Hand-over after the visit to the exhibition-hall operator.

They want a full-size walking humanoid robot that greets visitors, points the way, walks with them and carries a bag or brochures. They run the machines all day and repair them in their own workshop. With their sister halls we should plan for 100 a year.

What they need:
- Height between 1.5 and 1.9 m, so that visitors talk to it face to face. Mass 80 kg at most.
- It passes their 550 mm entrance lanes with its arms down.
- It walks at 1 m/s on level indoor floors.
- It carries 2 kg in each hand, also at arm's length, and reaches at least 600 mm from shoulder to fingertip.
- It can point with one finger and hold a bag by its handle.
- It runs 3 hours on a charge.
- It sees low objects on the floor from 1 m ahead.
- A stop button on the robot and a radio stop must bring it down under control. It mustn't topple onto a visitor.
- The halls are dry, at 10 to 35 °C.

For their workshop:
- No more than twelve kinds of actuator in the whole robot, because they keep spares of each.
- The battery comes out without taking the robot apart.
- Their hoist takes hold by two M8 lifting eyes.

On our side: we build service robots in small series. We have no moulds or dies for single parts, and we can't make a cover longer than 400 mm in one piece.

The designer's answer:

**What the hall asks of the joints**

1. **Size and load cases.** I set the height at 1,690 mm and the mass at 69 kg. The axes lie at 65 mm (ankle), 435 (knee), 790 (hip pitch), 930 (hip roll) and 1,340 (shoulder). With both hands loaded the robot weighs 73 kg. Using estimated link masses, three cases size the drives:
   - Arm level: 2 kg × 9.81 × 0.592 m + 5 kg × 9.81 × 0.28 m = 25 N m at the shoulder.
   - Standing on one leg: 56 kg × 9.81 × 0.140 m = 77 N m at hip roll.
   - Crouching with the knees at 90°: 31.5 kg × 9.81 × 0.256 m = 79 N m at each knee.

2. **Forty axes, none in the waist.** Each leg has six, each arm seven, each hand six and the neck two. A driven waist would put one more drive between legs and battery. Hip yaw of ±75° and neck yaw of ±45° already turn the robot toward a visitor.

**Few kinds of drive**

3. **One pattern for 22 joints.** A frameless motor, reducer, crossed-roller bearing, encoders and driver board share one round housing with a hollow axis. Separate motors with belts would need a tensioner and a guard at every joint. Six versions cover the limbs. Wrist, finger, thumb and neck actuators bring the total to ten kinds.

4. **Planetary sets in the legs, strain-wave sets in the arms.** Footfall shocks could make a thin strain-wave cup skip teeth. The arms gain more from its low backlash.
   - Hip pitch and knee: 10.5 N m × 31.2 × 0.85 = 278 N m, rated 85 and 270 peak.
   - Hip roll: 43.3:1, rated 82. Yaw uses the same housing at 24.3:1.
   - Shoulder: 100:1, rated 34 and 57 peak. The reducer sets this limit.
   - Elbow and both twists: the same ratio with a smaller motor. The elbow is rated 14 and needs about 10.5.

   Eleven M5 screws of class 12.9 join the hip's output gear to its flange: 11 × 10.5 kN × 0.12 × 35 mm = 485 N m of grip.

**Legs that fit the entrance lane**

5. **Hip.** Three drums can't share one point. Roll lies fore and aft behind the pelvis and yaw stands upright, so their axes cross. Pitch hangs 140 mm lower. The thigh caps are 420 mm apart over all.

6. **Knee driven from the hip.** A drive at the knee would swing at least 1.7 kg of motor, gears and bearing with every step. I put it on the hip pitch axis. A 46 mm crank and a 355 mm rod turn the shank one to one. The crank leads the straight shank by 22°; without that lead, the straight leg would be a dead point. The shortest lever is 46 × sin 17° = 13.4 mm, at -5°. There the peak torque puts 270 / 0.0134 = 20 kN on the rod. Its 18 × 8 mm section beside the upper eye sees about 390 MPa, against a yield of 900. Under thrust, a bar of its full 32 × 8 mm, hinged at both ends, buckles at π² × 210,000 × 1,365 / 355² = 22 kN, barely above that load, so the controller must cut the torque near both ends of travel. The eyes average 20,000 / (2 × 4 × 8) = 310 MPa; the peak at their bores is to be tested.

7. **Ankle.** Two drives in the shank work rods to a heel shaft, while a cross carries the weight. For pitch they add up to 2 × 52 = 104 N m. Pushing off on the ball of one foot takes 73 × 9.81 × 0.10 = 72 N m for a moment; together the two drives are rated 34. With one drive per axis, the pitch drive alone would have to give all of this.

**Arms and hands for a 2 kg bag**

8. **Arm.** Shoulder to wrist is 497 mm, wrist to fingertip 202. The shoulder yoke's leg is 11 × 40 mm of 6061; at 57 N m it bends at 57,000 / 807 = 71 MPa. I estimate about 150 MPa at a screw hole in its ring, still to be tested.

9. **Wrist and fingers.** Two screw actuators give 2 × 140 N × 17 mm = 4.8 N m in pitch and 3.9 sideways, and about a third less at the ends of travel. A level hand with 2 kg needs 2.4. Each finger has its own actuator, so the robot can point. Four fingers share a bag handle at 5 N × 40 mm = 0.2 N m each, against 0.4 rated.

**Frame, skin and supply**

10. **Frame.** The pelvis plate and the legs' frames are milled from 7075. Two 4 mm sheets with milled spacers form the chest cage, with battery and electronics between and on them.

11. **Skin.** Most covers are 2.5 mm PA12, sintered from powder, which needs no mould. Thermoforming would need a tool for each shape. A separate hip crown keeps the thigh shells to 378 mm.

12. **Supply and wiring.** A 48 V, 700 Wh pack feeds four fused limb branches. One chain of power and CAN runs down each limb, partly through the drives' 8 mm bores, with plugs at every drive. Air enters under the pelvis, rises past the computers and leaves through two fans.

13. **Stopping and seeing.** Either stop makes the robot crouch; after 3 s a contactor cuts the drives. A brake in every joint would add mass and wear. The model has none: a resistor across the dead drive rail slows the sinking knees, but can't hold them. A floor camera in the pelvis looks down by 35°.

**Making, at 100 robots a year**

- Mill brackets, frames and cranks; drill edge holes in jigs.
- Turn housings, flanges and caps. Bore the seats of a part in one chucking, so that they run true.
- Harden and grind rotor shafts and knee pins.
- Cut chest sheets, foot plates and shims by laser.
- Sinter covers, palms and fingers; sand and paint the outer covers.
- Buy motors, reducers, bearings, small actuators, rod ends, battery, computers and sensors.

**Assembly and service**

1. Build each limb drive on the bench.
2. Screw pelvis plate, keel, waist plate and back plate together.
3. Fit hip roll, cradle, yaw, ring and pitch drive, in that order.
4. Build the lower leg with its knee drive, crank and rod, and screw it to the inner thigh plate.
5. Fit shoulder walls and neck deck, then the chest plate with its electronics.
6. Plug the trunk's and the legs' chains and, inside the chest, the arms' first leads. Fit the battery, the torso's covers and the head, then the legs' covers and the ankle rods.
7. Build each arm from the shoulder outward, plug its chain and fit its covers.
8. Zero the joints and test both stops.

For service, most covers come off by M3 screws. Two screws open the battery hatch and two free the pack.

**Check against the brief**

The model that follows lacks the changes named below; those against falling, slipping and overheating hold up its release.

- Height: met, 1,690 mm. Mass: met, 69 kg by the sum of the pieces.
- 550 mm lane: met standing with the elbows bent, about 480 mm over them. Arms that hang quite straight would put the hands into the thigh caps. Sway in walking may take 35 mm a side, to be tested.
- 1 m/s: to be tested. In stance the leg turns at about 1 / 0.79 = 1.3 rad/s, or 73°/s; the hip can do 460.
- 2 kg in each hand: met by torque at full stretch with a straight wrist, 25 N m of 34 at the shoulder; held for long only with the new driver boards named below. A load that pulls obliquely puts √((2.4 / 0.034)² + (2.4 / 0.028)²) = 111 N on one wrist actuator, rated 140. With the wrist bent to its ends this rises to about 165 N, over the rating but under the 200 N peak, so it can't be held there for long, and the controller must keep a loaded wrist straighter.
- Reach: met, 699 mm.
- Pointing and holding a bag: met.
- 3 hours: to be tested. 700 / 230 W = 3.04 h leaves no reserve. A fourth string of cells must cover ageing: 3.04 × 4 / 3 = 4.1 h, for about 1 kg; whether the bay takes it is to be worked out. With a fifth of its capacity lost, that pack feeds 700 × 4 / 3 × 0.8 / 3 h = 249 W for 3 hours, which leaves 19 W for the coils of the leg brakes named below.
- Floor view: met, from about 0.6 m.
- Controlled stop: missed. On a sudden loss of supply the robot may topple, and after an ordinary stop nothing holds it once the drives are cut. The crouch itself is to be tested.
- 10 to 35 °C: missed by a first estimate, which puts the transistors on the small driver boards far above their limit; to be tested with all covers on. These boards need transistors with less loss and a better heat path to the end shield, worked out for 35 °C.
- Actuator kinds: met, ten. Battery access: met. M8 eyes: met, two threads in the neck deck; in a straight lift each bears 69 × 9.81 / 2 = 338 N, under 3 MPa of shear on 10 mm of thread.
- No moulds, covers under 400 mm: met.
- Running all day: not shown; the life of gears, bushes and leads is to be worked out and tested.

Weak spots, all still open:
- With no brakes, a sudden loss of supply lets the robot sink and perhaps fall. So a reserve supply ahead of the contactor must carry it through its crouch, and power-off brakes in the legs must then hold it, as after any stop. Their size and the coils' draw are to be worked out; their mass and the new cells' must stay within hip roll's 5 N m and the knees' 85 - 79 = 6 N m, to be checked once the links are weighed.
- Hip roll has 5 N m in hand on one leg, 6% on estimated masses; if weighing uses that up, it needs a stronger drive.
- At full torque near the ends of knee travel, the rod's bushes bear 20,000 / (18 × 8) = 140 MPa, the most that PTFE-lined ones take in motion; the cut in torque named under the knee must spare them.
- The shoulder's output screws grip 58 N m against a peak of 57; the single 2.5 mm pin beside them adds little. Fitted dowels must take the peak there, at the ankle cranks and wherever else friction holds a drive's output or housing with as little to spare. Some even fall short at the same screw stress: hip roll's and yaw's outputs grip 6 × 6.5 kN × 0.12 × 29 mm = 136 N m against peaks of 160 and 150, the housings of the hip pitch and knee drives 8 × 4.0 kN × 0.12 × 59 mm = 227 against 270, and the outputs of elbow and arm twist 6 × 2.3 kN × 0.12 × 16 mm = 26 against 30.
- The shoulder housing has only 0.6 mm of wall outside its screw heads. Trial pieces must show that it mills soundly, or it must grow.
- Hip yaw, shoulder pitch and both arm twists have no hard stop and rely on their absolute encoders. Stops just past 75° at the hip and 170° in the arm must keep a fault from tearing the limbs' leads.

design.py (build123d, millimetres) builds the pieces and their assembly, and ends with product, the parts list, where each made piece names the folder of its shop programs. Its other words: bodies: what moves as one, the first standing still; joins: how the copies of a body hold; joints: a tree, each at 0 in the pose drawn; loops: pins that close a linkage; couples: gears, screws, belts and cables; cables: drawn only; order: each copy with the way it comes from, and how far; show: about six seconds of the product at work; yearly: how many are made in a year; spec: the ratings, loads, sizes and flows of such a product; drives: what moves each axis; tools: tool points with their payload; balances: it walks, flies, swims or balances. Part 1 of 5:

FILE: design.py
"""HECBOT service humanoid: 40 driven axes, 1690 high, 69 kg. It faces -Y; limbs are drawn for its left side, +X."""

import math
from bisect import bisect
from collections import namedtuple
from contextlib import contextmanager
from functools import cache
from itertools import accumulate

from build123d import *


X, Y, Z = Vector(1, 0, 0), Vector(0, 1, 0), Vector(0, 0, 1)

# ---------------------------------------------------------------- skeleton
# The torso's origin lies between the hip roll axes; every other link's origin lies on the axis that carries it.
ANKLE_HEIGHT, SHANK, THIGH, HIP_DROP = 65, 370, 355, 140
HIP_X, LEG_OFFSET = 103, 30
SHOULDER_X, SPINE_Y, SHOULDER_Z = 182, 12, 410
TWIST_DROP, UPPER_ARM, CUFF, FOREARM = 128, 235, 100, 262
NECK_Z, NECK, CROWN = 503, 87, 170
ELBOW_DROP, WRIST_DROP = UPPER_ARM - TWIST_DROP, FOREARM - CUFF

# Degrees from straight legs, hanging arms and open hands; forward, outward and closing count as positive.
RANGE = {
    "neck yaw": (-45, 45), "neck pitch": (-23, 23),
    "hip roll": (-37, 40), "hip yaw": (-75, 75), "hip pitch": (-50, 110),
    "knee": (-5, 140), "ankle pitch": (-30, 52), "ankle roll": (-28, 28),
    "shoulder pitch": (-170, 170), "shoulder roll": (-30, 95), "arm twist": (-170, 170), "elbow": (0, 118),
    "forearm twist": (-170, 170), "wrist pitch": (-45, 45), "wrist side": (-30, 30),
    "index": (0, 90), "middle": (0, 90), "ring": (0, 90), "little": (0, 90), "thumb swing": (0, 90), "thumb": (0, 60),
}
STANCE = {"neck yaw": -6, "neck pitch": 0, "hip roll": 0, "hip yaw": 0, "hip pitch": 3, "knee": 14, "ankle pitch": 11, "ankle roll": 0}
POSE = {
    "left": {"shoulder pitch": 54, "shoulder roll": 27, "arm twist": 57, "elbow": 57, "forearm twist": 43, "wrist pitch": -12, "wrist side": 0,
             "index": 46, "middle": 46, "ring": 45, "little": 45, "thumb swing": 80, "thumb": 15},
    "right": {"shoulder pitch": 49, "shoulder roll": 28, "arm twist": 35, "elbow": 53, "forearm twist": 10, "wrist pitch": 0, "wrist side": 0,
              "index": 44, "middle": 48, "ring": 46, "little": 46, "thumb swing": 66, "thumb": 20},
}
HIP_Z = ANKLE_HEIGHT + HIP_DROP + sum(link * math.cos(math.radians(STANCE[j])) for link, j in ((SHANK, "ankle pitch"), (THIGH, "hip pitch")))

# ---------------------------------------------------------------- screws and fits
Thread = namedtuple("Thread", "pitch clear head sink key")  # ISO 4762 heads, ISO 273 holes
METRIC = {2: Thread(0.4, 2.4, 3.8, 4.4, 1.5), 3: Thread(0.5, 3.4, 5.5, 6.2, 2.5), 4: Thread(0.7, 4.5, 7, 7.5, 3),
          5: Thread(0.8, 5.5, 8.5, 9, 4), 6: Thread(1, 6.6, 10, 11, 5), 8: Thread(1.25, 9, 13, 14, 6)}
PRESS, SHRINK, SNUG, SLIP, BOND, LEAD_IN = 0.02, 0.07, 0.02, 0.05, 0.06, 0.4  # SNUG: the play of a located fit, H7/g6

# ---------------------------------------------------------------- drive modules
# Board diameter; the sockets' distance from the axis and their size; cap window, plug diameter and height;
# the motor leads' radius, spread, holes in the end shield and number to a phase.
Driver = namedtuple("Driver", "name d socket_y socket window plug_d plug_h lead_r lead_spread lead_hole leads")
LARGE = Driver("Large", 76, 23, (13.6, 6.6), 16.5, 19, 7, 33, 21, 7.5, 2)
SMALL = Driver("Small", 45, 15, (10.4, 5), 13, 15, 6, 19, 22, 4.4, 1)
# Depths behind the output face: mounting face, front of the output bearing, floor of the flange's socket, back of that bearing and of the reducer, end shield;
# then the screws and the dowels of the reducer's output, and a planetary ring gear's pins.
Stack = namedtuple("Stack", "name face bearing socket gear motor shield tie tie_length dowel dowel_length key key_length driver")
LONG = Stack("Large", 8, 9.5, 12.5, 17.5, 30.5, 50, 5, 14, 6, 16, 5, 12, LARGE)
SHORT = Stack("Small", 6.5, 8, 9, 13, 26, 41.5, 3, 10, 3, 12, 4, 8, SMALL)
DEEP = SHORT._replace(name="Shoulder", motor=28.5, tie_length=14)
STUB = DEEP._replace(name="Arm", motor=27, shield=40)
# A strain wave set: the cup's boss and its bore, and the circular spline's bolt circle.
Cup = namedtuple("Cup", "boss bore bolts")
# Diameters: housing, crossed roller bore and outside, reducer, stator, air gap; then circle, thread and count of the mounting screws, circle and thread of the output screws,
# and the circle and number of holes of the reducer's output.
Drive = namedtuple("Drive", "name stack d bore race ring stator gap mount mount_m mount_n out out_m tie_circle tie_n cup", defaults=[None])
HIP = Drive("Hip", LONG, 130, 90, 106, 110, 116, 86, 118, 4, 8, 76, 5, 70, 12)
PELVIS = Drive("Pelvis", LONG, 108, 70, 86, 90, 95, 72, 98, 4, 8, 58, 5, 48, 12)
LIMB = Drive("Limb", SHORT, 78, 50, 61, 64, 66, 48, 70, 3, 6, 40, 4, 31, 12)
SHOULDER = LIMB._replace(name="Shoulder", stack=DEEP, tie_circle=26, cup=Cup(32, 20, 71))
ARM = Drive("Arm", STUB, 66, 40, 51, 53.5, 53, 36, 0, 3, 0, 32, 3, 21.5, 10, Cup(27, 15, 58.5))
SHIELD_T, SPIGOT, CAP_T, CAP_WALL, BOARD_RISE, DOME_RISE, BOARD_T, PAD_T = 3, 1.5, 2, 1.2, 10.5, 16, 1.6, 0.5
JOURNAL, JOURNAL_RACE, JOURNAL_W = 15, 24, 5  # bearing 6802
NOSE_RACE, NOSE_W, WAVE_SEAT, WAVE_W = 15, 4, 20, 5.5  # bearing 6700, inside the wave generator's seat
SEAL_LAND, SEAL_D, SEAL_W, BAFFLE_T, BAFFLE_GAP = 18, 24, 3, 1, 0.5  # shaft seal 18 x 24 x 3, in the wall between reducer and motor
GEAR_SEAT, SHAFT_BORE, TUBE_D, TUBE_BORE, TUBE_PILOT, TUBE_COLLAR, TAIL_BUSH, TAIL_BUSH_W = 17, 11, 10, 8, 3, 12, 12, 4
ENCODER_ROOM, CODE_FACE, CODE_TRACKS = 32, 8.1, {"OUT": 7.6, "ROTOR": 12}  # the discs' face behind the end shield's, and their tracks' radii
BUSH_SEAT, SHAFT_END, TUBE_END = 0.5, 7, 7.6  # behind the end shield's face
BOARD_CIRCLE, DOWEL_D, CLOCK_PIN, END_TURNS = 38, 2.5, 2.5, 1.5
SOCKET_H, PLUG_REACH, PHASE_WIRE, SENSOR_HOLE = 7, 2, 1.8, 3.8
NIP, NUT_T, NUT_PITCH, NUT_SLOT, RING_GEAR_W = 0.15, 5.5, 1, 1.5, 7  # a crossed roller's outer ring stands NIP proud of its seat, for the nut to clamp
ROLLER_SHIM, GEAR_WEB, HUB_LIP, BOSS_T, SPLINE_GRIP = 0.3, 2, 1.5, 2, 14.5
DIAMOND_LAND, DIAMOND_ANGLE = 1 / 6, 60  # a diamond pin's two lands, as a part of its diameter, and the angle between the flats beside each
# Planetary sets of the 3K kind: the sun turns stepped planets, whose first row runs in the fixed ring gear and whose second turns the output gear.
Teeth = namedtuple("Teeth", "module sun first second planets")
# Reducer, ratio, rated and peak N m, degrees a second; then its teeth, or a strain wave set's catalogue size.
Gearing = namedtuple("Gearing", "drive kind ratio rated peak speed size")


def planetary(drive, t, *ratings):
    fixed, turning = t.sun + 2 * t.first, t.sun + t.first + t.second
    return Gearing(drive, "planetary", round((1 + fixed / t.sun) / (1 - fixed * t.second / (turning * t.first)), 2), *ratings, t)


GEARING = {
    "Hip": planetary(HIP, Teeth(0.8, 36, 44, 35, 5), 85, 270, 460),  # 31.2:1
    "Pelvis": planetary(PELVIS, Teeth(0.6, 40, 45, 34, 5), 48, 150, 600),  # 24.3:1
    "Roll": planetary(PELVIS, Teeth(0.6, 35, 45, 38, 4), 82, 160, 360),  # 43.3:1; standing on one leg takes 77 N m
    "Ankle": planetary(LIMB, Teeth(0.5, 42, 33, 27, 5), 17, 52, 540),  # 26.7:1
    "Shoulder": Gearing(SHOULDER, "strain wave", -100, 34, 57, 210, 20),  # short cup, 14 long
    "Arm": Gearing(ARM, "strain wave", -100, 14, 30, 300, 17),  # short cup, 12.5 long
}
# Each drive's output face, in the frame of its joint; the normal points out of the drive.
ROLL_AT = Plane((0, 66, 0), Z, -Y)
YAW_AT = Plane((0, 0, -39), Y, -Z)
PITCH_AT = Plane((-23, 0, 0), Z, X)
KNEE_AT = Plane((2, 0, 0), Z, -X)
ANKLE_AT = {"inner": Plane((-22, 0, -148), Y, -X), "outer": Plane((22, 0, -233), Y, X)}
SHOULDER_AT = Plane((-54, 0, 0), Y, X)
RAISE_AT = Plane((0, -33, 0), X, -Y)
TWIST_AT = Plane((0, 0, 0), X, -Z)
ELBOW_AT = Plane((25.5, 0, 0), Z, X)
# Each drive's plugs, in then out: which socket, and where the cable points. An axial plug's lead runs along the cable tube; an end plug ends the bus.
AXIAL, END, AXIAL_PLUG_H, END_PLUG_H = "axial plug", "end plug", {"Large": 6.2, "Small": 5}, 4
PLUGS = {
    "hip roll": ((1, -X), (-1, Z)), "hip yaw": ((1, (1, 5, 0)), (-1, -X)), "hip pitch": ((1, Z), (-1, AXIAL)), "knee crank": ((-1, AXIAL), (1, -Z)),
    "inner ankle crank": ((-1, Z), (1, (0, -3, -1))), "outer ankle crank": ((1, (0, -3, 1)), (-1, END)), "shoulder pitch": ((-1, -Z), (1, AXIAL)),
    "shoulder roll": ((-1, -X), (1, (3, 0, -4))), "arm twist": ((-1, (-4, 3, 0)), (1, AXIAL)), "elbow": ((-1, Z), (1, AXIAL)), "forearm twist": ((-1, (4, 1, 0)), (1, AXIAL)),
}
# A limb's lead is two fluoropolymer power cores and a CAN pair, loose in a braid: diameter over the braid and over a core.
Lead = namedtuple("Lead", "d core")
LEG_LEAD, LIMB_LEAD, CAN_PAIR, MAIN_CORE = Lead(7, 3.1), Lead(4, 1.7), 1.4, 6.5  # cores of 4, 1 and 10 mm2

# Which of a drive's four cap screws also hold the cover over it.
LID_SCREWS = {"hip yaw": (0, 3), "knee crank": (0, 2), "shoulder roll": (0,)}

# ---------------------------------------------------------------- skin
WALL, SEAM, WELL_D, POST_D, RECESS, GLUE_LINE, LAP = 2.5, 0.4, 6.2, 10, 0.8, 0.1, 8
# Rows: z, from x, to x, from y, to y, fullness (2 an ellipse, 6 nearly square).
HEAD_ROWS = ((-32, -53, 53, -98, 28, 2.7), (-15, -64, 64, -105, 48, 2.7), (20, -74, 74, -110, 70, 2.6), (55, -79, 79, -113, 82, 2.6),
             (85, -80, 80, -112, 85, 2.6), (115, -76, 76, -104, 80, 2.6), (140, -65, 65, -87, 66, 2.6), (157, -50, 50, -65, 47, 2.5),
             (166, -32, 32, -42, 26, 2.3), (CROWN, -10, 10, -18, 2, 2))
SHOULDER_ROWS = ((-127.5, -43, 43, -43, 43, 2), (-100, -44, 44, -47, 47, 2.3), (-70, -45, 45, -53, 53, 2.9), (-35, -45, 45, -58, 58, 3.8),
                 (0, -44, 44, -59, 59, 4.5))
UPPER_ARM_ROWS = ((-ELBOW_DROP, -44, 44, -36, 36, 4.5), (-70, -43, 43, -39, 39, 3), (-35, -42, 42, -42, 42, 2.2), (-0.5, -43, 43, -43, 43, 2))
CUFF_ROWS = ((-99.5, -42, 42, -42, 42, 2), (-70, -43, 43, -42, 42, 2.3), (-40, -44, 44, -40, 40, 3.2), (0, -44, 44, -36, 36, 4.5))
FOREARM_ROWS = ((-146, -40, 40, -40, 40, 2.2), (-100, -41, 41, -41, 41, 2.2), (-50, -42, 42, -42, 42, 2.1), (-0.5, -42, 42, -42, 42, 2))
THIGH_ROWS = ((-387, -35, 35, -10, 10, 3.5), (-378, -39, 39, -28, 24, 3.5), (-355, -43, 43, -48, 35, 3.5), (-320, -46, 47, -57, 44, 3.4),
              (-230, -52, 57, -64, 56, 3.1), (-125, -61, 64, -72, 70, 3), (-95, -73, 64, -74, 75, 3), (-62, -91, 64, -76, 79, 3.2),
              (-30, -99, 63, -80, 82, 3.4), (0, -100, 62, -82, 82, 3.5), (30, -100, 60, -77, 77, 3.6), (58, -99, 56, -62, 62, 3.8),
              (78, -97, 49, -40, 40, 3.8), (88, -94, 40, -18, 18, 3.8), (90, -90, 34, -6, 6, 3.8))
SHANK_ROWS = ((-336, -33, 33, -36, 30, 3.5), (-312, -33, 33, -36, 34, 3.3), (-280, -38, 36, -42, 36, 3.1), (-233, -46, 42, -50, 50, 3),
              (-180, -48, 48, -53, 55, 2.9), (-130, -52, 52, -56, 64, 3), (-80, -51, 51, -56, 64, 3.1), (-55, -48, 48, -54, 58, 3.1),
              (-42, -42, 42, -50, 48, 3.1))
GUARD_ROWS = ((-116, 24, -60, 36, -44, -40, 24, -30), (-96, 27, -69, 45, -42, -36, 27, -26), (-46, 22, -66, 49, -14, -8, 22, 0),
              (-14, 16, -59, 22, -52, -48, 16, -40))
PALM_ROWS = ((-104, -13, 14, -41, 41, 5), (-85, -16, 17, -42, 42, 5), (-60, -18, 19, -40, 40, 4.5), (-42, -20, 20, -31, 31, 3),
             (-30, -21, 21, -24, 24, 2.3), (-20, -22, 22, -22, 22, 2))
# Rows along the foot: y, half width, height over the sole, fullness.
SHOE_ROWS = ((-160, 9, 9, 2.2), (-154, 21, 13, 2.2), (-137, 35, 19, 2.3), (-100, 48, 29, 2.3), (-65, 49, 44, 2.3), (-40, 47, 55, 2.5),
             (0, 44, 54, 3.4), (56, 42, 54, 4), (84, 34, 52, 4), (97, 21, 49, 4), (101, 9, 45, 4))
# Faceted rows: z, half width and y of the front, half width of the flank and its two ends in y
TORSO_ROWS = ((115, 56, -95, 107, -44, 52, 68, 100), (170, 56, -99, 112, -44, 54, 76, 106), (230, 58, -103, 120, -44, 58, 82, 112),
              (300, 64, -106, 133, -46, 66, 88, 116), (360, 72, -106, 137, -52, 74, 90, 116), (420, 84, -99, 135, -54, 74, 90, 112),
              (455, 88, -86, 135, -50, 72, 90, 102), (477, 88, -64, 132, -32, 54, 88, 84), (496, 84, -20, 108, -8, 30, 84, 44))
PELVIS_ROWS = ((0, 48, -76, 62, -58, 62, 44, 97), (35, 56, -87, 80, -52, 62, 56, 98), (72, 58, -93, 108, -42, 58, 68, 98),
               (98, 56, -93, 117, -40, 56, 70, 98), (112, 55, -92, 113, -40, 54, 69, 98), (126, 54, -92, 105, -42, 52, 68, 98),
               (190, 54, -96, 111, -42, 53, 75, 104))
COLLAR_ROWS = ((438, -97, 97, -88, 90, 2.6), (450, -97, 97, -88, 90, 2.6), (486, -95, 95, -70, 84, 2.6), (497, -56, 56, -42, 66, 2.1),
               (502, -48, 48, -36, 60, 2))
# Outlines seen from the front, for +X: x, z, corner radius.
SHIELD_EDGE = ((50, 216, 18), (131, 378, 30), (145, 384, 0), (145, 520, 0))
NECK_EDGE = ((98, 520, 0), (98, 490, 10), (33, 448, 70))
LIGHT_EDGE = ((54, 208, 24), (135, 369, 0), (135, 384, 0))
WAIST_EDGE = ((54, 125, 14), (104, 182, 10), (150, 182, 0), (150, 520, 0))
VISOR_EDGE = ((57, 22, 8), (68, 85, 150), (66, 128, 40), (42, 166, 0), (42, 180, 0))
VISOR_WINDOW, SHIELD_WINDOW = ((50, 30, 8), (60, 85, 100), (58, 124, 30), (38, 152, 8)), ((43, 228, 12), (112, 364, 30), (104, 422, 12))
HIP_OPENING = ((5, 95, 0), (5, 55, 100), (-5, -30, 0), (2, -60, 12), (-38, -94, 8), (-80, -52, 40), (-90, 0, 0), (-90, 34, 0), (-110, 34, 0), (-110, 95, 0))
HIP_INNER = ((-41, -108, 0), (-60, -80, 0), (-60, 40, 0), (-110, 40, 0), (-110, -100, 0))
HIP_BEZEL = ((36, 95, 0), (36, -20, 60), (10, -74, 60), (-41, -108, 6), (-60, -80, 0), (-30, -60, 0), (-30, 95, 0))
THIGH_TRIM = ((22, -62, 0), (24, -255, 0), (11, -222, 0), (10, -82, 0))
EAR_AT, EAR_D, EAR_FACE, EAR_BOSS, EAR_HOLE = (-12, 72), 76, 76, 8, 24
ELBOW_SCOOP = ((70, 90, 0), (16, 64, 4), (58, -20, 0))
ELBOW_DISC, CHEEK_D, CHEEK_FACE, ELBOW_ROOM = 46, 66, 47, 49
BEZEL_SCREW = Plane((20, -35.8, 80.2), z_dir=(0.08, -0.51, 0.86))
THIGH_CAP_D, HIP_ARCH, BEZEL_END = 138, 143, -22
SHOULDER_RIB = 484  # the torso shells are solid above this
CROWN_SEAM = -8  # the thigh shells end here to fit the powder bed
CALF_ANGLE, HAM_ANGLE = 20, 18  # the calf's flat and the thigh's are still apart when the knee is on its stop
COLLAR_LENSES, LENS_Z = (-52, 0, 52), 472
HATCH = (152, 204, 238)  # width, height and middle of the battery hatch
DOME_TOP, DOME_R = 37.5, 21
SOLE_T, SHIELD_PROUD, SHIELD_BACK = 12, 1.5, -44
PELVIS_RIB = ((60, 92), (104, 142, 12), (150, 142), (150, 149), (101, 149, 12), (58, 100))
PELVIS_PANEL, FLOOR_SLOT = ((40, 10, 8), (52, 76, 6)), ((50, 88, 3), (56, 97, 2))
CUFF_SEAM, SHIN_SEAM, KNEE_LIP, CHIN_Y, STRAP_Z = -76, -121, 8, -64, -112
ARM_SEAM, NECK_BAND, NECK_WINDOW = -22, 16, (6.5, 25, 62)
GUARD_PEGS, GUARD_HOLE, GUARD_FLOAT = ((0, -66), (0, -94)), 8.1, 0.5  # the lower peg floats up or down in a slot

# ---------------------------------------------------------------- pelvis, cage and neck
PELVIS_Y, CHEST_Y, BACK_Y, CAGE_T = 67, -39, 63, 4  # inner faces of the plates
WAIST_Z, DECK_Z, PLATE_T, WAIST_HALF, RAIL_Z = 88, 466, 10, 85, 200
SHOULDER_WALL = 127
YAW_FLAT = -50.6  # the thighs swing under the pelvis plate at full hip yaw
KEEL_HALF, KEEL_BACK_Z, KEEL_TOP_Y = 10, (-25, 15, 55), (-22, 12, 46)
WAIST_SCREW_X, LAP_SCREW_X, LAP_Z, DECK_SCREW_X = (-62, -24, 24, 62), (-58, -20, 20, 58), 102, (-76, -26, 26, 76)
HOIST_EYES = ((-82, SPINE_Y), (82, SPINE_Y))  # M8 for long-necked lifting eyes, which go through the collar only for hoisting
BATTERY, BATTERY_Y, BATTERY_SCREW = (146, 172), (2, 96), 93
SOCKET_AT, SOCKET_NOSE, REAR_LENS_Z = (-28, 168), (20, 12), 355
SERVO_W, SERVO_LONG, SERVO_T, HORN_D, HORN_T, HORN_CIRCLE = 30, 33, 34, 24, 3, 16
SERVO_FEET, SERVO_END = ((-10, -26), (10, -26), (-10, -16), (10, -16)), ((-9, 0), (9, 0))
CARRIER_Z = (45, 53)
DISPLAY_SCREWS, LIDAR_SCREWS = ((-24, -76), (24, -76)), ((-24, -30), (24, -30), (-24, 18), (24, 18))
POWER_BOARD, POWER_Z, POWER_HOLES, STANDOFF = (110, 130), 250, (48, 58), 6
BRANCH_X, BRANCH_Y, INLET_X, CHOPPER_AT = (-42, -14, 14, 42), 36, 26, (30, 58)
FUSE_PEGS = [(x - 5, 21.5) for x in BRANCH_X] + [(30.5, 48)]  # each fuse holder has a locating peg
GROMMET_D, CHEST_WAYS, BACK_WAYS = 20, ((80, 320), (-62, 160), (0, 440)), ((-52, 136), (52, 136), (-26, 352), (26, 352))
CAMERA_SCREWS = ((-34, -28), (34, -28))
CLINCH_HOLE, CHARGE_Z = 5.4, 126
FAN_X, FAN_Z, FAN_BORE, AIR_SLOT, AIR_SLOT_Z = 43, 398, 46, (32, 25), 439  # the fans draw from just above the computers' fins
FLOOR_TILT, FLOOR_LENS, FLOOR_CAMERA, FLOOR_SCREWS, FLOOR_FEET = 35, (0, -89, 91), (72, 14, 11), ((-28, 0), (28, 0)), ((-47, 110), (47, 110))

# ---------------------------------------------------------------- legs
CRADLE_D, HIP_RING_D, HIP_FLANGE_D, HIP_FLANGE_T = 116, 146, 76, 9
FORK_GAP, THIGH_WALL, THIGH_JOINT = 15, 23, 3  # x of the thigh plates' inner and outer faces, and where they meet
THIGH_SCREWS = ((46, -74), (16, -84), (13, -238), (24, -165))
THIGH_DOWELS, THIGH_DOWEL, FUSE_AT, FUSE_SCREWS = ((20, -103), (17, -202)), 8, (23, -133), ((-11, 0), (11, 0))
KNEE_CRANK, KNEE_LEAD, CRANK_T = 46, 22, 7  # the lever leads the straight shank by 22 degrees, which centres its swing between the dead points
KNEE_STOPS, KNEE_HUB, CALF_HOLLOW = (-5.5, 140.5), 20, (56, -78, -40)  # the shank frame meets a lug on the outer thigh plate just past both ends of the range
KNEE_PIN, KNEE_BUSH, KNEE_THRUST, TONGUE = 15, 17, 13.9, 12  # flanged bushes to ISO 3547
ROD_PIN, ROD_BUSH, ROD_SEAT, ROD_X, ROD_T, RUNNING = 18, 20, 16, -13.5, 8, 0.03  # journals are f7
CLIP_GROOVE = (15.2, 1.1)  # DIN 471 16 x 1
SHANK_HALF, ANKLE_GAP, ANKLE_CRANK, SHANK_CABLE_WAY = 21, 13.1, 65, (-28, -190.5)
PITCH_PIN, ROLL_PIN, CROSS_HALF = 14, 8, 17
HEEL_D, HEEL_HALF, FOOT_T = 14, 29, 6
FOOT_SCREWS = ((0, -106), (0, -70), (0, 0), (0, 38), (0, 66))
Ball = namedtuple("Ball", "d neck reach m thread eye width")
ANKLE_BALL, WRIST_BALL = Ball(14, 6.5, 10, 6, 7, 20, 6.5), Ball(7, 3, 8.2, 3, 3.5, 10, 3.4)
ROD_D, ROD_END, ROD_GRIP, ROD_THREAD, ROD_SPREAD = 8, 30, 12, 20, HEEL_HALF + ANKLE_BALL.reach

# ---------------------------------------------------------------- arms and hands
LEG_T, BONE_T, RING_T, TOP_T = 7, 10, 8, 13  # arm brackets: long leg, the upper arm's, ring, top plate
YOKE_T, YOKE_HALF, YOKE_RING, YOKE_FILLET = 11, 20, 10.5, 6.5  # the shoulder yoke: its leg, half that leg's width, its ring, and the radius between them
BONE_SLOT = (-4, 4, -62, -32)  # cable way
SPINE_HALF, WRIST_GAP, WRIST_HALF, WRIST_PIN, SIDE_PIN = 5, 6, 10, 8, 4
WRIST_LEVER, WRIST_SPREAD, WRIST_LINK = 17, 14, 40
PUSHER_FORCE = (140, 200)  # newtons, rated and peak
PUSHER_W, PUSHER_Z, PUSHER_LUGS = 15, (-90, -18), ((11, -30), (-11, -78))
KNUCKLE_X, KNUCKLE_Z, FINGER_Y = -3, -115, {"index": -30, "middle": -10, "ring": 10, "little": 30}
PHALANX, FINGER_HALF, KNUCKLE_R, TONGUE_HALF, PLAY = 40, 8.5, 10.2, 4.3, 0.25
HINGE_PIN, HINGE_BORE, HINGE_SEAT, LINK_PIN, AXLE_HALF = 3, 3.32, 2.97, 2, 41.5
DRIVE_R, COUPLE_R, LINK_T = 8, 6.5, 1.5  # radii of a finger's drive pin and of its link's two pins
MICRO_W, MICRO_X, MICRO_Z = 10, 7, (15, 51)  # finger actuator, from the knuckle
WRIST_WAY, WRIST_WAY_X = 6.5, -17
PALM_WAY, THUMB_WAYS = (20, 0, -34), (((1, -13, -58), (-6, -14, -68)), ((2, -19, -51), (-2.5, -21, -43)))  # cable ways
THUMB_ROOT, THUMB_REACH, THUMB_DROOP = (-11, -26, -54), 62, 30
TIP_ROWS = {"long": ((-47, -14, -8, -3, 3, 2), (-44, -15, -4, -6, 6, 2.2), (-36, -12, 1, -8, 8, 2.5), (-24, -8, 7, -8, 8, 2.8), (-10, -8, 8, -8, 8, 3.2)),
            "short": ((-37, -12, -6, -3, 3, 2), (-34, -13, -2, -6, 6, 2.2), (-28, -11, 3, -8, 8, 2.5), (-20, -8, 7, -8, 8, 2.8), (-10, -8, 8, -8, 8, 3.2))}


# ================================================================ sketches and features
CUT, KEEP = Mode.SUBTRACT, Mode.INTERSECT
BOTH = (1, -1)
FAR = 600


def polar(radius, degrees):
    return radius * math.cos(math.radians(degrees)), radius * math.sin(math.radians(degrees))


def circle_of(d, count, start=None):
    """Points evenly spaced on a circle; by default they straddle the X axis."""
    return [polar(d / 2, (180 / count if start is None else start) + 360 * k / count) for k in range(count)]


def grid(us, vs):
    return [(u, v) for u in us for v in vs]


def pair(value, middle=0):
    return middle - value, middle + value


def disc(d, u=0, v=0):
    return Face(Wire.make_circle(d / 2, Plane((u, v, 0))))


def outline(*corners):
    """A polygon through (u, v) or (u, v, corner radius)."""
    points, runs = [Vector(*c[:2]) for c in corners], []
    for k, (corner, p) in enumerate(zip(corners, points)):
        if len(corner) < 3 or not corner[2]:
            runs.append([p])
            continue
        a, b = (points[k - 1] - p).normalized(), (points[(k + 1) % len(points)] - p).normalized()
        half, r = math.acos(a.dot(b)) / 2, corner[2]
        runs.append([p + a * (r / math.tan(half)), p + (a + b).normalized() * (r / math.sin(half) - r), p + b * (r / math.tan(half))])
    return closed(runs)


def tangent(a, b):
    """The angle of the outward normal of a belt that runs from one circle (u, v, radius) to the next."""
    span = Vector(*b[:2]) - Vector(*a[:2])
    return math.degrees(math.atan2(span.Y, span.X) - math.acos((a[2] - b[2]) / span.length))


def lobes(*circles):
    """The outline of a belt laid anticlockwise round circles (u, v, radius); a negative radius is a hollow."""
    normals, runs = list(map(tangent, circles, circles[1:] + circles[:1])), []
    for k, (u, v, r) in enumerate(circles):
        sweep = (normals[k] - normals[k - 1]) % 360 - 360 * (r < 0)
        runs.append([Vector(u, v) + Vector(*polar(r, normals[k - 1] + sweep * t)) for t in (0, 0.5, 1)])
    return closed(runs)


def closed(runs):
    """A face from corners (one point) and arcs (three points), joined by lines."""
    edges = []
    for run, following in zip(runs, runs[1:] + runs[:1]):
        if len(run) == 3:
            edges.append(Edge.make_three_point_arc(*run))
        if (following[0] - run[-1]).length > 1e-6:
            edges.append(Edge.make_line(run[-1], following[0]))
    return Face(Wire(edges))


def box(u0, u1, v0, v1, r=0):
    return outline((u0, v0, r), (u1, v0, r), (u1, v1, r), (u0, v1, r))


def symmetric(*corners):
    return outline(*corners, *((-c[0], *c[1:]) for c in reversed(corners)))


def fork_slot(half, tip, root, r):
    """A slot that flares toward the fork's tips."""
    return symmetric((half + 1.2, tip - 1), (half, tip + 1), (half, root, r))


def sketch_plane(axis, at):
    """Sketches across X are (y, z), across Y (x, z), across Z (x, y); a Plane stands for itself."""
    if isinstance(axis, Plane):
        return axis.offset(at), axis.z_dir
    return (Plane.YZ.offset(at) if axis == X else Plane.XZ.offset(-at) if axis == Y else Plane.XY.offset(at)), axis


def prism(axis, sketch, start, end):
    plane, way = sketch_plane(axis, start)
    return Solid.extrude(plane * sketch, way * (end - start))


def pad(axis, sketches, start, end, mode=Mode.ADD):
    """Extrudes one sketch or several along the axis, from start to end."""
    plane, way = sketch_plane(axis, min(start, end))
    extrude([plane * s for s in (sketches if isinstance(sketches, list) else [sketches])], abs(end - start), dir=way, mode=mode)


def pocket(axis, sketches, start, end):
    pad(axis, sketches, start, end, CUT)


def holes(axis, points, d, start, end):
    pocket(axis, [disc(d, *p) for p in points], start, end)


def sunk_holes(axis, points, m, under, top, depth=None):
    """Clearance holes for cap screws, counterbored from the face at top."""
    holes(axis, points, METRIC[m].clear, under, top)
    holes(axis, points, METRIC[m].sink, top - math.copysign(depth or m, top - under), top)


def turned(*corners, at=Plane.XY, mode=Mode.ADD):
    """Revolves corners (diameter, z) or (diameter, z, chamfer) about the plane's normal."""
    points, profile = [Vector(c[0] / 2, 0, c[1]) for c in corners], []
    for k, (corner, p) in enumerate(zip(corners, points)):
        sides = (points[k - 1], points[(k + 1) % len(points)])
        profile += [p + (q - p).normalized() * corner[2] for q in sides] if len(corner) > 2 else [p]
    revolve(at * Face(Wire.make_polygon(profile)), Axis(at.origin, at.z_dir), mode=mode)


def ring(bore, d, start, end):
    with BuildPart() as piece:
        turned((bore, start), (d, start), (d, end), (bore, end))
    return piece.part


def bush(bore, d, start, end):
    """A ring with a lead-in at both ends."""
    with BuildPart() as piece:
        turned((bore, start, 0.2), (d, start, LEAD_IN), (d, end, LEAD_IN), (bore, end, 0.2))
    return piece.part


def other_hand(part):
    with BuildPart() as piece:
        mirror(part, Plane.YZ)
    return piece.part


# ================================================================ lofted skins
def oval(z, x0, x1, y0, y1, n):
    """A superellipse at height z, in four splines that meet on its diagonals."""
    unit = [[math.copysign(abs(v) ** (2 / n), v) for v in polar(1, 45 + k)] for k in range(361)]
    run = [0, *accumulate(map(math.dist, unit, unit[1:]))]
    spots = [(bisect(run, s := run[-1] * k / 24) - 1, s) for k in range(24)]
    points = [[a + (b - a) * (s - run[i]) / (run[i + 1] - run[i]) for a, b in zip(unit[i], unit[i + 1])] for i, s in spots]
    points = [Vector((x0 + x1 + u * (x1 - x0)) / 2, (y0 + y1 + v * (y1 - y0)) / 2, z) for u, v in points] * 2
    way = lambda k: (points[k + 1] - points[k - 1]) * (2 / 3) - (points[k + 2] - points[k - 2]) / 12
    return Wire([Edge.make_spline(points[k:k + 7], [way(k) / pace, way(k + 6) / pace], parameters=[pace * i for i in range(7)], scale=False)
                 for k, pace in ((0, 1), (6, 2), (12, 1), (18, 2))])


def facets(z, front, y_front, flank, y_from, y_to, back, y_back):
    """An octagon at height z with blended corners."""
    half = [(front, y_front), (flank, y_from), (flank, y_to), (back, y_back)]
    points = [Vector(x, y, z) for x, y in half + [(-x, y) for x, y in reversed(half)]]
    blends = [(p + (points[k - 1] - p) * (0.24 if k % 2 else 0.16), p, p + (points[k - 7] - p) * (0.16 if k % 2 else 0.24)) for k, p in enumerate(points)]
    return Wire([e for k, b in enumerate(blends) for e in (Edge.make_bezier(*b), Edge.make_line(b[2], blends[k - 7][0]))])


def even(rows, trim=(0, 0)):
    """Rows at even steps, on curves that pass through the given ones and never overshoot them; trim shortens the two ends."""
    steps = [math.hypot(b[0] - a[0], max(abs(v - u) for u, v in zip(a[1:], b[1:]))) for a, b in zip(rows, rows[1:])]
    rates = [[(v - u) / h for u, v in zip(a, b)] for a, b, h in zip(rows, rows[1:], steps)]
    slopes = [rates[0], *([2 * p * q / (p + q) if p * q > 0 else 0 for p, q in zip(a, b)] for a, b in zip(rates, rates[1:])), rates[-1]]
    run = [0, *accumulate(steps)]

    def row_at(s):
        k = min(bisect(run, s), len(steps)) - 1
        t, h = (s - run[k]) / steps[k], steps[k]
        return [(1 + 2 * t) * (1 - t) ** 2 * a + t * (1 - t) ** 2 * h * p + t * t * (3 - 2 * t) * b + t * t * (t - 1) * h * q
                for a, b, p, q in zip(rows[k], rows[k + 1], slopes[k], slopes[k + 1])]

    kept = [s for k in range(1001) if rows[0][0] + trim[0] - 1e-6 < row_at(s := run[-1] * k / 1000)[0] < rows[-1][0] - trim[1] + 1e-6]
    count = min(max(round(run[-1] / 18), 14), 26)
    return [row_at(kept[0] + (kept[-1] - kept[0]) * i / (count - 1)) for i in range(count)]


@cache
def body(rows, wall=0, shut=""):
    """A smooth solid along Z through rows. With wall: the room inside, which runs out of the ends unless "top" or "bottom" is shut."""
    laid = even(rows, [1.2 * wall * (end in shut) for end in ("bottom", "top")])
    section, inward = (oval, (1, -1, 1, -1, 0)) if len(rows[0]) == 6 else (facets, (-0.5, 1, -1, 0.5, -0.5, -0.5, -1))
    wires = []
    for k, (z, *sizes) in enumerate(laid):
        a, b = laid[max(k - 1, 0)], laid[min(k + 1, len(laid) - 1)]
        z += wall / 5 * ((k == len(laid) - 1 and "top" not in shut) - (k == 0 and "bottom" not in shut))
        wires.append(section(z, *(v + w * wall * math.hypot(1, (q - p) / (b[0] - a[0])) for v, w, p, q in zip(sizes, inward, a[1:], b[1:]))))
    return Solid.make_loft(wires)


@cache
def hollow(rows, shut=""):
    return body(rows).cut(body(rows, WALL, shut))


def barrel(row, way, about):
    """Rows that close the end at row as a barrel about X or Y, upward (1) or downward (-1)."""
    z, x0, x1, y0, y1, n = row
    rows = []
    for angle in (20, 40, 58, 72, 82):
        wide, high = polar(y1 if about == X else x1, angle)
        long = (x1 if about == X else y1) - 7 * math.sin(math.radians(angle)) ** 6
        rows.append((z + way * high, *((-long, long, -wide, wide) if about == X else (-wide, wide, -long, long)), n))
    return tuple(rows[::way])


def screw_wells(rows, seats, under=WALL / 2):
    """Posts from the frame's faces out to the skin, each with a well for an M3 screw."""
    for seat in seats:
        add(prism(seat, disc(POST_D), 0, 70) & body(rows, under))
    add([prism(seat, disc(WELL_D), WALL, 80) for seat in seats], mode=CUT)
    add([prism(seat, disc(METRIC[3].clear), -1, WALL + 1) for seat in seats], mode=CUT)


def inlay(rows, zone, proud=1):
    """A panel that lies in a shallow recess."""
    with BuildPart() as piece:
        add(body(rows, -proud) & zone)
        add(body(rows, RECESS - GLUE_LINE), mode=CUT)
    return largest(piece)


def recess(rows, *zones):
    for zone in zones:
        add(zone.cut(body(rows, RECESS)), mode=CUT)


def seam_line(rows, z):
    recess(rows, prism(Z, box(-100, 100, -100, 100), *pair(0.6, z)))


def keep_half(axis, way, at=0):
    pad(axis, box(-FAR, FAR, -FAR, FAR), at + way * SEAM / 2, way * FAR, KEEP)


def seats(axis, faces, points):
    """Planes on a frame's faces, looking outward along the axis, at the points of that axis's sketch plane."""
    return [Plane(sketch_plane(axis, face)[0].from_local_coords(p), z_dir=axis * math.copysign(1, face)) for face in faces for p in points]


def on_side(planes, axis, way, at=0):
    return [p for p in planes if (p.origin.dot(axis) - at) * way > 0]


def tap_seats(planes):
    add([prism(seat, disc(3), -8, 0) for seat in planes], mode=CUT)


def largest(piece):
    """The piece without the offcuts that its windows leave."""
    return max(piece.solids(), key=lambda s: s.volume)


# Where the covers are screwed to the frames.
HEAD_SEATS = seats(X, pair(62), grid(pair(11, EAR_AT[0]), [49]))
TORSO_SEATS = seats(X, pair(127), grid(pair(34, SPINE_Y), [SHOULDER_Z - 38])) + seats(X, pair(85), grid(pair(20, SPINE_Y), [200]))
PELVIS_SEATS = seats(X, pair(85), grid(pair(20, SPINE_Y), [83]))
SHOULDER_SEATS = seats(X, pair(36), grid(pair(10), [-79]))
STRAP_SEATS = seats(X, [-37], grid(pair(10), [STRAP_Z]))
UPPER_ARM_SEATS = seats(Y, pair(31), grid(pair(9), [-7])) + seats(X, [-29.5], [(0, -25)])
CUFF_SEATS = seats(Y, pair(35), grid(pair(9), [-51]))
FOREARM_SEATS = seats(X, pair(31), grid(pair(9), [-7]))
THIGH_SEATS = seats(X, [-23], grid(pair(14), [-150, -262]))
HIP_COVER_SEATS = seats(X, [-THIGH_WALL], grid(pair(30), [-88]))
FOREARM_STAYS = seats(Y, pair(SPINE_HALF), [(0, -112)])
SHANK_SEATS = seats(X, [-21], grid(pair(8, -6), [-92, -296]))
COLLAR_SEATS = seats(Z, [DECK_Z], grid(pair(58), pair(32, SPINE_Y)))
HATCH_SEATS = seats(Y, [BATTERY_Y[1]], grid([0], pair(55, HATCH[2])))

# Bought units with a foot flange: the face that carries them, width, height, depth, and their M3 screws.
Unit = namedtuple("Unit", "at w h depth screws")
on_chest = lambda z: Plane((0, CHEST_Y - CAGE_T, z), X, -Y)
on_back = lambda x, z: Plane((x, BACK_Y + CAGE_T, z), X, Y)
UNITS = {
    "Perception computer": Unit([on_chest(368)], 110, 110, 42, grid(pair(60), pair(46))),
    "Motion computer": Unit([on_chest(250)], 100, 84, 36, grid(pair(55), pair(32))),
    "Speaker": Unit([on_chest(150)], 54, 54, 24, grid(pair(32), [0])),
    "Brake chopper": Unit([Plane((-26, CHEST_Y, 362), X, Y)], 56, 56, 24, grid([0], pair(33))),
    "Safety relay": Unit([Plane((28, CHEST_Y, 372), X, Y)], 32, 46, 22, grid([0], pair(28))),
    "Charge panel": Unit([on_back(0, CHARGE_Z)], 50, 20, 30, grid(pair(30), [0])),
    "Fan": Unit([on_back(x, FAN_Z) for x in pair(FAN_X)], 50, 50, 15, grid([0], pair(30))),
    "Stop button": Unit([on_back(0, 398)], 30, 30, 30, grid([0], pair(20))),
    "Contactor": Unit([Plane((46, 14, WAIST_Z), X, Z)], 44, 56, 42, grid([0], pair(33))),
    "Converter": Unit([Plane((-46, 14, WAIST_Z), X, Z)], 56, 64, 30, grid([0], pair(37))),
    "Inertial sensor": Unit([Plane((KEEL_HALF, 20, 20), Y, X)], 36, 30, 12, grid([0], pair(20))),
    "Battery socket": Unit([Plane((SOCKET_AT[0], CHEST_Y, SOCKET_AT[1]), X, Y)], 24, 20, BATTERY_Y[0] - CHEST_Y - 1, grid(pair(17), [0])),
    "Rear camera": Unit([on_back(0, REAR_LENS_Z)], 20, 18, 42, [(-6, 13), (6, -13)]),
    "Stop receiver": Unit([Plane((0, BACK_Y, 398), X, -Y)], 30, 56, 18, grid([0], pair(33))),
}
UNIT_FOOT = 2
FLOOR_AT = Plane(FLOOR_LENS, X, (0, *polar(1, 180 + FLOOR_TILT)))
BACK_TO_BACK = ("Stop button", "Stop receiver", "Rear camera", "Battery socket", "Brake chopper", "Safety relay")  # their screws stop short of the unit behind the plate


# ================================================================ drive modules
# Every part is drawn in the module's frame: the output face at z = 0, the motor below it.
def parting(drive):
    """Where the two rings of the output bearing part."""
    return (drive.bore + drive.race) / 2


def pilot(drive):
    return parting(drive) + 4.5


def socket_d(drive):
    """The bore in the back of the output flange, which centres the reducer's output."""
    return drive.out + drive.out_m + 1


def cap_face(drive):
    return -drive.stack.shield - SHIELD_T - CAP_T


def cap_screws(drive):
    return circle_of((drive.d + drive.stator) / 2, 4)


def clock_pin(drive):
    """It clocks the end shield, with the encoders' board, and the cap."""
    return [(-(drive.d + drive.stator) / 4, 0)]


def lid_seats(drive, joint, at=Plane.XY):
    return [Plane(at.from_local_coords((*cap_screws(drive)[k], cap_face(drive))), at.x_dir, -at.z_dir) for k in LID_SCREWS[joint]]


def lid_posts(planes, height, d=POST_D):
    for seat in planes:
        pad(seat, disc(d), 0, height)
        pocket(seat, disc(WELL_D), WALL, 60)
        pocket(seat, disc(METRIC[3].clear), 0, WALL)


def mount_screws(drive):
    return circle_of(drive.mount, drive.mount_n)


def output_screws(drive):
    return circle_of(drive.out, 6)


def carrier_screws(drive):
    """They draw the reducer's output onto the floor of the flange's socket, and hold its peak torque by friction."""
    return [p for p in circle_of(drive.tie_circle, drive.tie_n) if p not in carrier_dowels(drive)]


def carrier_dowels(drive):
    """An output gear is centred by its spigot, so one diamond pin clocks it; a cup has two round dowels."""
    return [circle_of(drive.tie_circle, drive.tie_n)[k] for k in ((2, -3) if drive.cup else (2,))]


def carrier_back(drive):
    """The inner face of the output gear's floor, or of the cup's boss."""
    return -drive.stack.gear - (HUB_LIP + BOSS_T if drive.cup else GEAR_WEB)


def tie_seat(drive):
    """A cup's screws go in from inside it, an output gear's from the front."""
    return carrier_back(drive) + (0 if drive.cup else drive.stack.tie_length + 0.3)


def nut_thread(drive):
    return drive.race + 2


def ring_front(drive):
    return -drive.stack.gear - NUT_T - 0.5


def spline_faces(drive):
    """The circular spline's flange, which six screws clamp between the two housings."""
    return ring_front(drive) - SPIGOT, SPIGOT - drive.stack.motor


def spline_spigot(drive):
    return drive.stator - 3


def spline_screws(drive):
    return circle_of(drive.cup.bolts, 6, 0)


def spline_dowels(drive):
    return [polar(drive.cup.bolts / 2, angle) for angle in pair(105)]


def baffle_face(drive):
    return -drive.stack.motor - BAFFLE_GAP


def rotor_face(drive):
    return baffle_face(drive) - BAFFLE_T - SEAL_W - BAFFLE_GAP


def housing_end(drive):
    return -drive.stack.shield - SPIGOT


def key_pins(drive):
    """Two radial pins hold a planetary set's ring gear when the housing is warm."""
    return seats(X, pair(drive.ring / 2 - drive.stack.key_length / 4), [(0, ring_front(drive) - RING_GEAR_W / 2)])


def dowel_at(drive):
    return -drive.out / 2, 0


def phase_leads(driver):
    return [polar(driver.lead_r, k * driver.lead_spread) for k in (1, 0, -1)]


BOARD_SCREWS = [polar(BOARD_CIRCLE / 2, angle) for angle in pair(125)]
LINK_DOWELS = [polar(HIP.out / 2, angle) for angle in pair(60)]
SENSOR_LEAD = (-BOARD_CIRCLE / 2, 0)
# The rear bearing alone locates the rotor; the front one floats, on the shaft's nose or on the cable tube.
SHAFT_SEATS = (JOURNAL - SNUG / 2, JOURNAL + PRESS / 2, GEAR_SEAT + 2 * PRESS, SEAL_LAND, WAVE_SEAT + PRESS)
SHAFT_BORES = (TAIL_BUSH, NOSE_RACE + SNUG)
TUBE_SEATS = (TUBE_D + PRESS, TUBE_D - SNUG)


def coil_radius(drive):
    """Where the leads leave the end turns."""
    return drive.gap / 2 + 2

def stator_bay(drive):
    end = housing_end(drive)
    return (drive.d, end, LEAD_IN), (drive.stator, end, 0.3), (drive.stator, baffle_face(drive))


def housing_profile(drive):
    """With a strain wave set it ends at the circular spline, and the motor has a housing of its own."""
    s, lip, nose, seat, thread = drive.stack, parting(drive) + 1.5, pilot(drive) - SLIP, drive.race + SNUG, nut_thread(drive)
    split = spline_faces(drive)[0]
    back = ((drive.d, split, 0.2), (drive.ring, split, 0.3)) if drive.cup else (*stator_bay(drive), (drive.ring, baffle_face(drive), 0.3))
    return ((lip, 2 - s.face), (nose, 2 - s.face, LEAD_IN), (nose, -s.face), (drive.d, -s.face, LEAD_IN), *back, (drive.ring, ring_front(drive)),
            (thread, ring_front(drive)), (thread, NIP - s.gear), (seat, NIP - s.gear, 0.25), (seat, -s.bearing), (lip, -s.bearing))


def motor_housing_profile(drive):
    front, bore = spline_faces(drive)[1], spline_spigot(drive)
    return (bore, front, 0.3), (drive.d, front, 0.2), *stator_bay(drive), (bore, baffle_face(drive))


def nut_profile(drive):
    bore, nose, thread, top = parting(drive) + 1.5, drive.race - 0.5, nut_thread(drive), -drive.stack.gear
    return (bore, top), (nose, top, 0.3), (nose, top - 1.7), (thread, top - 1.7, 0.6), (thread, top - NUT_T, 0.6), (bore, top - NUT_T)


def bearing_nut(drive):
    with BuildPart() as piece:
        turned(*nut_profile(drive))
        pocket(Z, box(-FAR, FAR, -2.5, 2.5), -FAR, NUT_SLOT - drive.stack.gear - NUT_T)  # for a lugged socket
    return piece.part


def tail_holes(drive):
    end = housing_end(drive)
    holes(Z, cap_screws(drive), 3, end, end + 9)
    holes(Z, clock_pin(drive), CLOCK_PIN - PRESS / 2, end, end + 6)


def housing(drive):
    s = drive.stack
    with BuildPart() as piece:
        turned(*housing_profile(drive))
        if drive.cup:
            front, back = spline_faces(drive)
            holes(Z, spline_screws(drive), METRIC[3].clear, front, -s.face)
            holes(Z, spline_screws(drive), METRIC[3].head + 0.3, back + SPLINE_GRIP, -s.face)
            holes(Z, spline_dowels(drive), s.dowel - PRESS, front, front + 5)
        else:
            tail_holes(drive)
            for at in key_pins(drive):
                holes(at, [(0, 0)], s.key - PRESS, 0, 20)
        if drive.mount_n:
            holes(Z, mount_screws(drive), drive.mount_m, -s.face, -s.face - 11)
    return piece.part


def motor_housing(drive):
    front = spline_faces(drive)[1]
    with BuildPart() as piece:
        turned(*motor_housing_profile(drive))
        holes(Z, spline_screws(drive), 3, front, front - 8)
        holes(Z, spline_dowels(drive), drive.stack.dowel + SNUG, front, front - 5)
        tail_holes(drive)
    return piece.part


def flange_profile(drive):
    s, collar, seat, recess = drive.stack, parting(drive) - 1.5, drive.bore - SNUG, TUBE_COLLAR + 1 if drive.cup else JOURNAL_RACE - 3
    return ((TUBE_D, 0, 0.3), (collar, 0, LEAD_IN), (collar, ROLLER_SHIM - s.bearing), (seat, ROLLER_SHIM - s.bearing), (seat, 0.3 - s.gear, LEAD_IN),
            (socket_d(drive), 0.3 - s.gear, 0.3), (socket_d(drive), -s.socket), (recess, -s.socket), (recess, tube_seat(s)), (TUBE_D, tube_seat(s), 0.3))


def roller_shim(drive):
    """Picked in steps of 0.02, so that the output bearing's inner ring is nipped by 0.02 when the reducer's output seats in the flange."""
    return ring(drive.bore + 0.2, parting(drive) - 0.8, 0, ROLLER_SHIM)


def output_flange(drive):
    s = drive.stack
    with BuildPart() as piece:
        turned(*flange_profile(drive))
        holes(Z, output_screws(drive), drive.out_m, 0, -s.socket)
        if drive.cup:
            holes(Z, carrier_screws(drive), s.tie, 0, -s.socket)
        else:
            sunk_holes(Z, carrier_screws(drive), s.tie, -s.socket, 0, -tie_seat(drive))
        holes(Z, [dowel_at(drive)], DOWEL_D - PRESS / 2, 0, -7)
        holes(Z, carrier_dowels(drive), s.dowel - PRESS, 0, -s.socket)
        if drive == HIP:
            holes(Z, LINK_DOWELS, s.dowel - PRESS, 0, -8)
    return piece.part


def carrier_spigot(drive):
    """It fits the flange's socket; its shoulder bears on the output bearing's inner ring alone."""
    s, d = drive.stack, socket_d(drive) - SNUG
    return (d, -s.socket, LEAD_IN), (d, -s.gear), (parting(drive) - 1.5, -s.gear)


def cup_hub_profile(drive):
    bore, nose, foot, tip = TUBE_D + 1, drive.cup.bore - SNUG, carrier_back(drive) + BOSS_T, carrier_back(drive) + 0.2
    return (bore, -drive.stack.socket), *carrier_spigot(drive), (parting(drive) - 1.5, foot), (nose, foot), (nose, tip, 0.3), (bore, tip)


def cup_hub(drive):
    with BuildPart() as piece:
        turned(*cup_hub_profile(drive))
        holes(Z, carrier_screws(drive), METRIC[drive.stack.tie].clear, 0, -FAR)
        holes(Z, carrier_dowels(drive), drive.stack.dowel + SLIP, 0, -FAR)
    return piece.part


def baffle_profile(drive):
    """The wall that keeps the grease in the reducer: bonded all round on the housing's ledge, with the shaft seal in its hub."""
    front, bore, rim, hub = baffle_face(drive), SEAL_LAND + 2, drive.stator - BOND, SEAL_D + 3
    back, end = front - BAFFLE_T, front - BAFFLE_T - SEAL_W
    return (bore, front), (rim, front, 0.3), (rim, back), (hub, back), (hub, end), (SEAL_D, end, 0.3), (SEAL_D, back), (bore, back)


def shield_profile(drive):
    """Its spigot stands in the stator's bore, and the cap's screws clamp its rim to the housing."""
    top, spigot, seat, hub = -drive.stack.shield, drive.stator - SNUG, JOURNAL_RACE + SNUG, drive.stack.driver.d
    end = top - BOARD_RISE + PAD_T
    return ((seat, top, 0.3), (spigot, top, 0.3), (spigot, top - SPIGOT), (drive.d, top - SPIGOT), (drive.d, top - SHIELD_T), (hub, top - SHIELD_T), (hub, end, 0.3),
            (ENCODER_ROOM, end), (ENCODER_ROOM, top - JOURNAL_W - 1), (21, top - JOURNAL_W - 1), (21, top - JOURNAL_W), (seat, top - JOURNAL_W))


def lead_floor(drive):
    return -drive.stack.shield - SHIELD_T - 0.5


def end_shield(drive):
    driver, top = drive.stack.driver, -drive.stack.shield
    with BuildPart() as piece:
        turned(*shield_profile(drive))
        add(ring(JOURNAL_RACE + 4, drive.stator - 3, top - SPIGOT, top), mode=CUT)  # room for the end turns
        if (reach := coil_radius(drive) / driver.lead_r) > 1.1:  # the phase leads pass under the rotor's rim in slots
            r = driver.lead_hole / 2
            pocket(Z, [lobes((x, y, r), (x * reach, y * reach, r)) for x, y in phase_leads(driver)], lead_floor(drive), top)
        holes(Z, BOARD_SCREWS, 2, top - BOARD_RISE, top - BOARD_RISE + 6.5)
        holes(Z, phase_leads(driver), driver.lead_hole, top - BOARD_RISE, top)
        holes(Z, [SENSOR_LEAD], SENSOR_HOLE, top - BOARD_RISE, top)
        holes(Z, cap_screws(drive), METRIC[3].clear, top - SHIELD_T, top)
        holes(Z, clock_pin(drive), CLOCK_PIN + SLIP, top - SHIELD_T, top)
    return piece.part


def board_pad(driver):
    """Insulates the board from the end shield, and leads the bridge's heat into it."""
    with BuildPart() as piece:
        pad(Z, disc(driver.d + 1), 0, PAD_T)
        for points, d in (([(0, 0)], ENCODER_ROOM - 1), (BOARD_SCREWS, 2.2), (phase_leads(driver), driver.lead_hole - 0.6), ([SENSOR_LEAD], SENSOR_HOLE - 0.6)):
            holes(Z, points, d, 0, PAD_T)
    return piece.part


def cap_profile(drive):
    face, end, dome = cap_face(drive), -drive.stack.shield - DOME_RISE, min(pilot(drive), pilot(PELVIS))
    room = dome - 2 * CAP_WALL
    return ((room, face + CAP_T), (drive.d, face + CAP_T), (drive.d, face, 0.3), (dome - SLIP, face), (dome - SLIP, end, 0.8), (TUBE_D, end), (TUBE_D, end + CAP_WALL),
            (room, end + CAP_WALL))


def drive_cap(drive):
    with BuildPart() as piece:
        turned(*cap_profile(drive))
        holes(Z, cap_screws(drive), METRIC[3].clear, 0, -FAR)
        holes(Z, clock_pin(drive), CLOCK_PIN + 0.2, 0, -FAR)
        holes(Z, grid([0], pair(drive.stack.driver.socket_y)), drive.stack.driver.window, 0, -FAR)
    return piece.part


def shaft_nose(drive):
    """The front face of the rotor's front bearing."""
    return WAVE_W + 1 - drive.stack.motor if drive.cup else -drive.stack.socket - 0.2


def shaft_profile(drive):
    (loose, journal, seat, land, wave), (bush_seat, race) = SHAFT_SEATS, SHAFT_BORES
    s, nose, rotor_at = drive.stack, shaft_nose(drive), rotor_face(drive)
    sun_at, tail, bush_at = carrier_back(drive) - 0.5, -s.shield - SHAFT_END, -s.shield - BUSH_SEAT
    if drive.cup:
        front = (SHAFT_BORE, nose - NOSE_W), (race, nose - NOSE_W), (race, nose, 0.3), (WAVE_SEAT + 2, nose), (WAVE_SEAT + 2, nose - 1), (wave, nose - 1), (wave, -s.motor, 0.3)
    else:
        front = (SHAFT_BORE, nose), (loose, nose, 0.3), (loose, sun_at), (seat, sun_at, 0.3), (seat, -s.motor)
    return (*front, (land, -s.motor), (land, rotor_at), (seat, rotor_at), (seat, -s.shield, 0.3), (journal, -s.shield), (journal, tail, 0.3),
            (bush_seat, tail, 0.3), (bush_seat, bush_at), (SHAFT_BORE, bush_at))


def revolved(profile):
    with BuildPart() as piece:
        turned(*profile)
    return piece.part


def tube_seat(stack):
    return 1.5 - stack.socket


def tube_profile(stack):
    """Pressed into the flange up to its collar. Its far end runs in a bush in the rotor shaft, and carries the output's code disc."""
    (tight, running), seat, end = TUBE_SEATS, tube_seat(stack), -stack.shield - TUBE_END
    return ((TUBE_BORE, TUBE_PILOT), (tight, TUBE_PILOT, 0.3), (tight, seat), (TUBE_COLLAR, seat), (TUBE_COLLAR, seat - 1), (running, seat - 1),
            (running, end, 0.3), (TUBE_BORE, end))


def driver_board(driver):
    with BuildPart() as piece:
        pad(Z, disc(driver.d), 0, BOARD_T)
        holes(Z, [(0, 0)], TUBE_BORE, 0, BOARD_T)
        holes(Z, BOARD_SCREWS, 2.2, 0, BOARD_T)
    return piece.part


def roller_ring(drive, inner):
    sizes = (drive.bore, parting(drive) - 0.3) if inner else (parting(drive) + 0.3, drive.race)
    return ring(*sizes, -drive.stack.gear, -drive.stack.bearing)


def iron(drive):
    """Front and back of the laminations and of the magnets."""
    return baffle_face(drive) - BAFFLE_T - END_TURNS, housing_end(drive) + 0.5 + END_TURNS


def stator(drive):
    """The lamination stack with its potted end turns."""
    (front, back), d = iron(drive), drive.stator - BOND
    top, end = front + END_TURNS, back - END_TURNS
    return revolved(((drive.gap + 3, top), (d, top, 0.3), (d, back), (d - 4, back), (d - 4, end), (drive.gap + 3, end), (drive.gap, back), (drive.gap, front)))
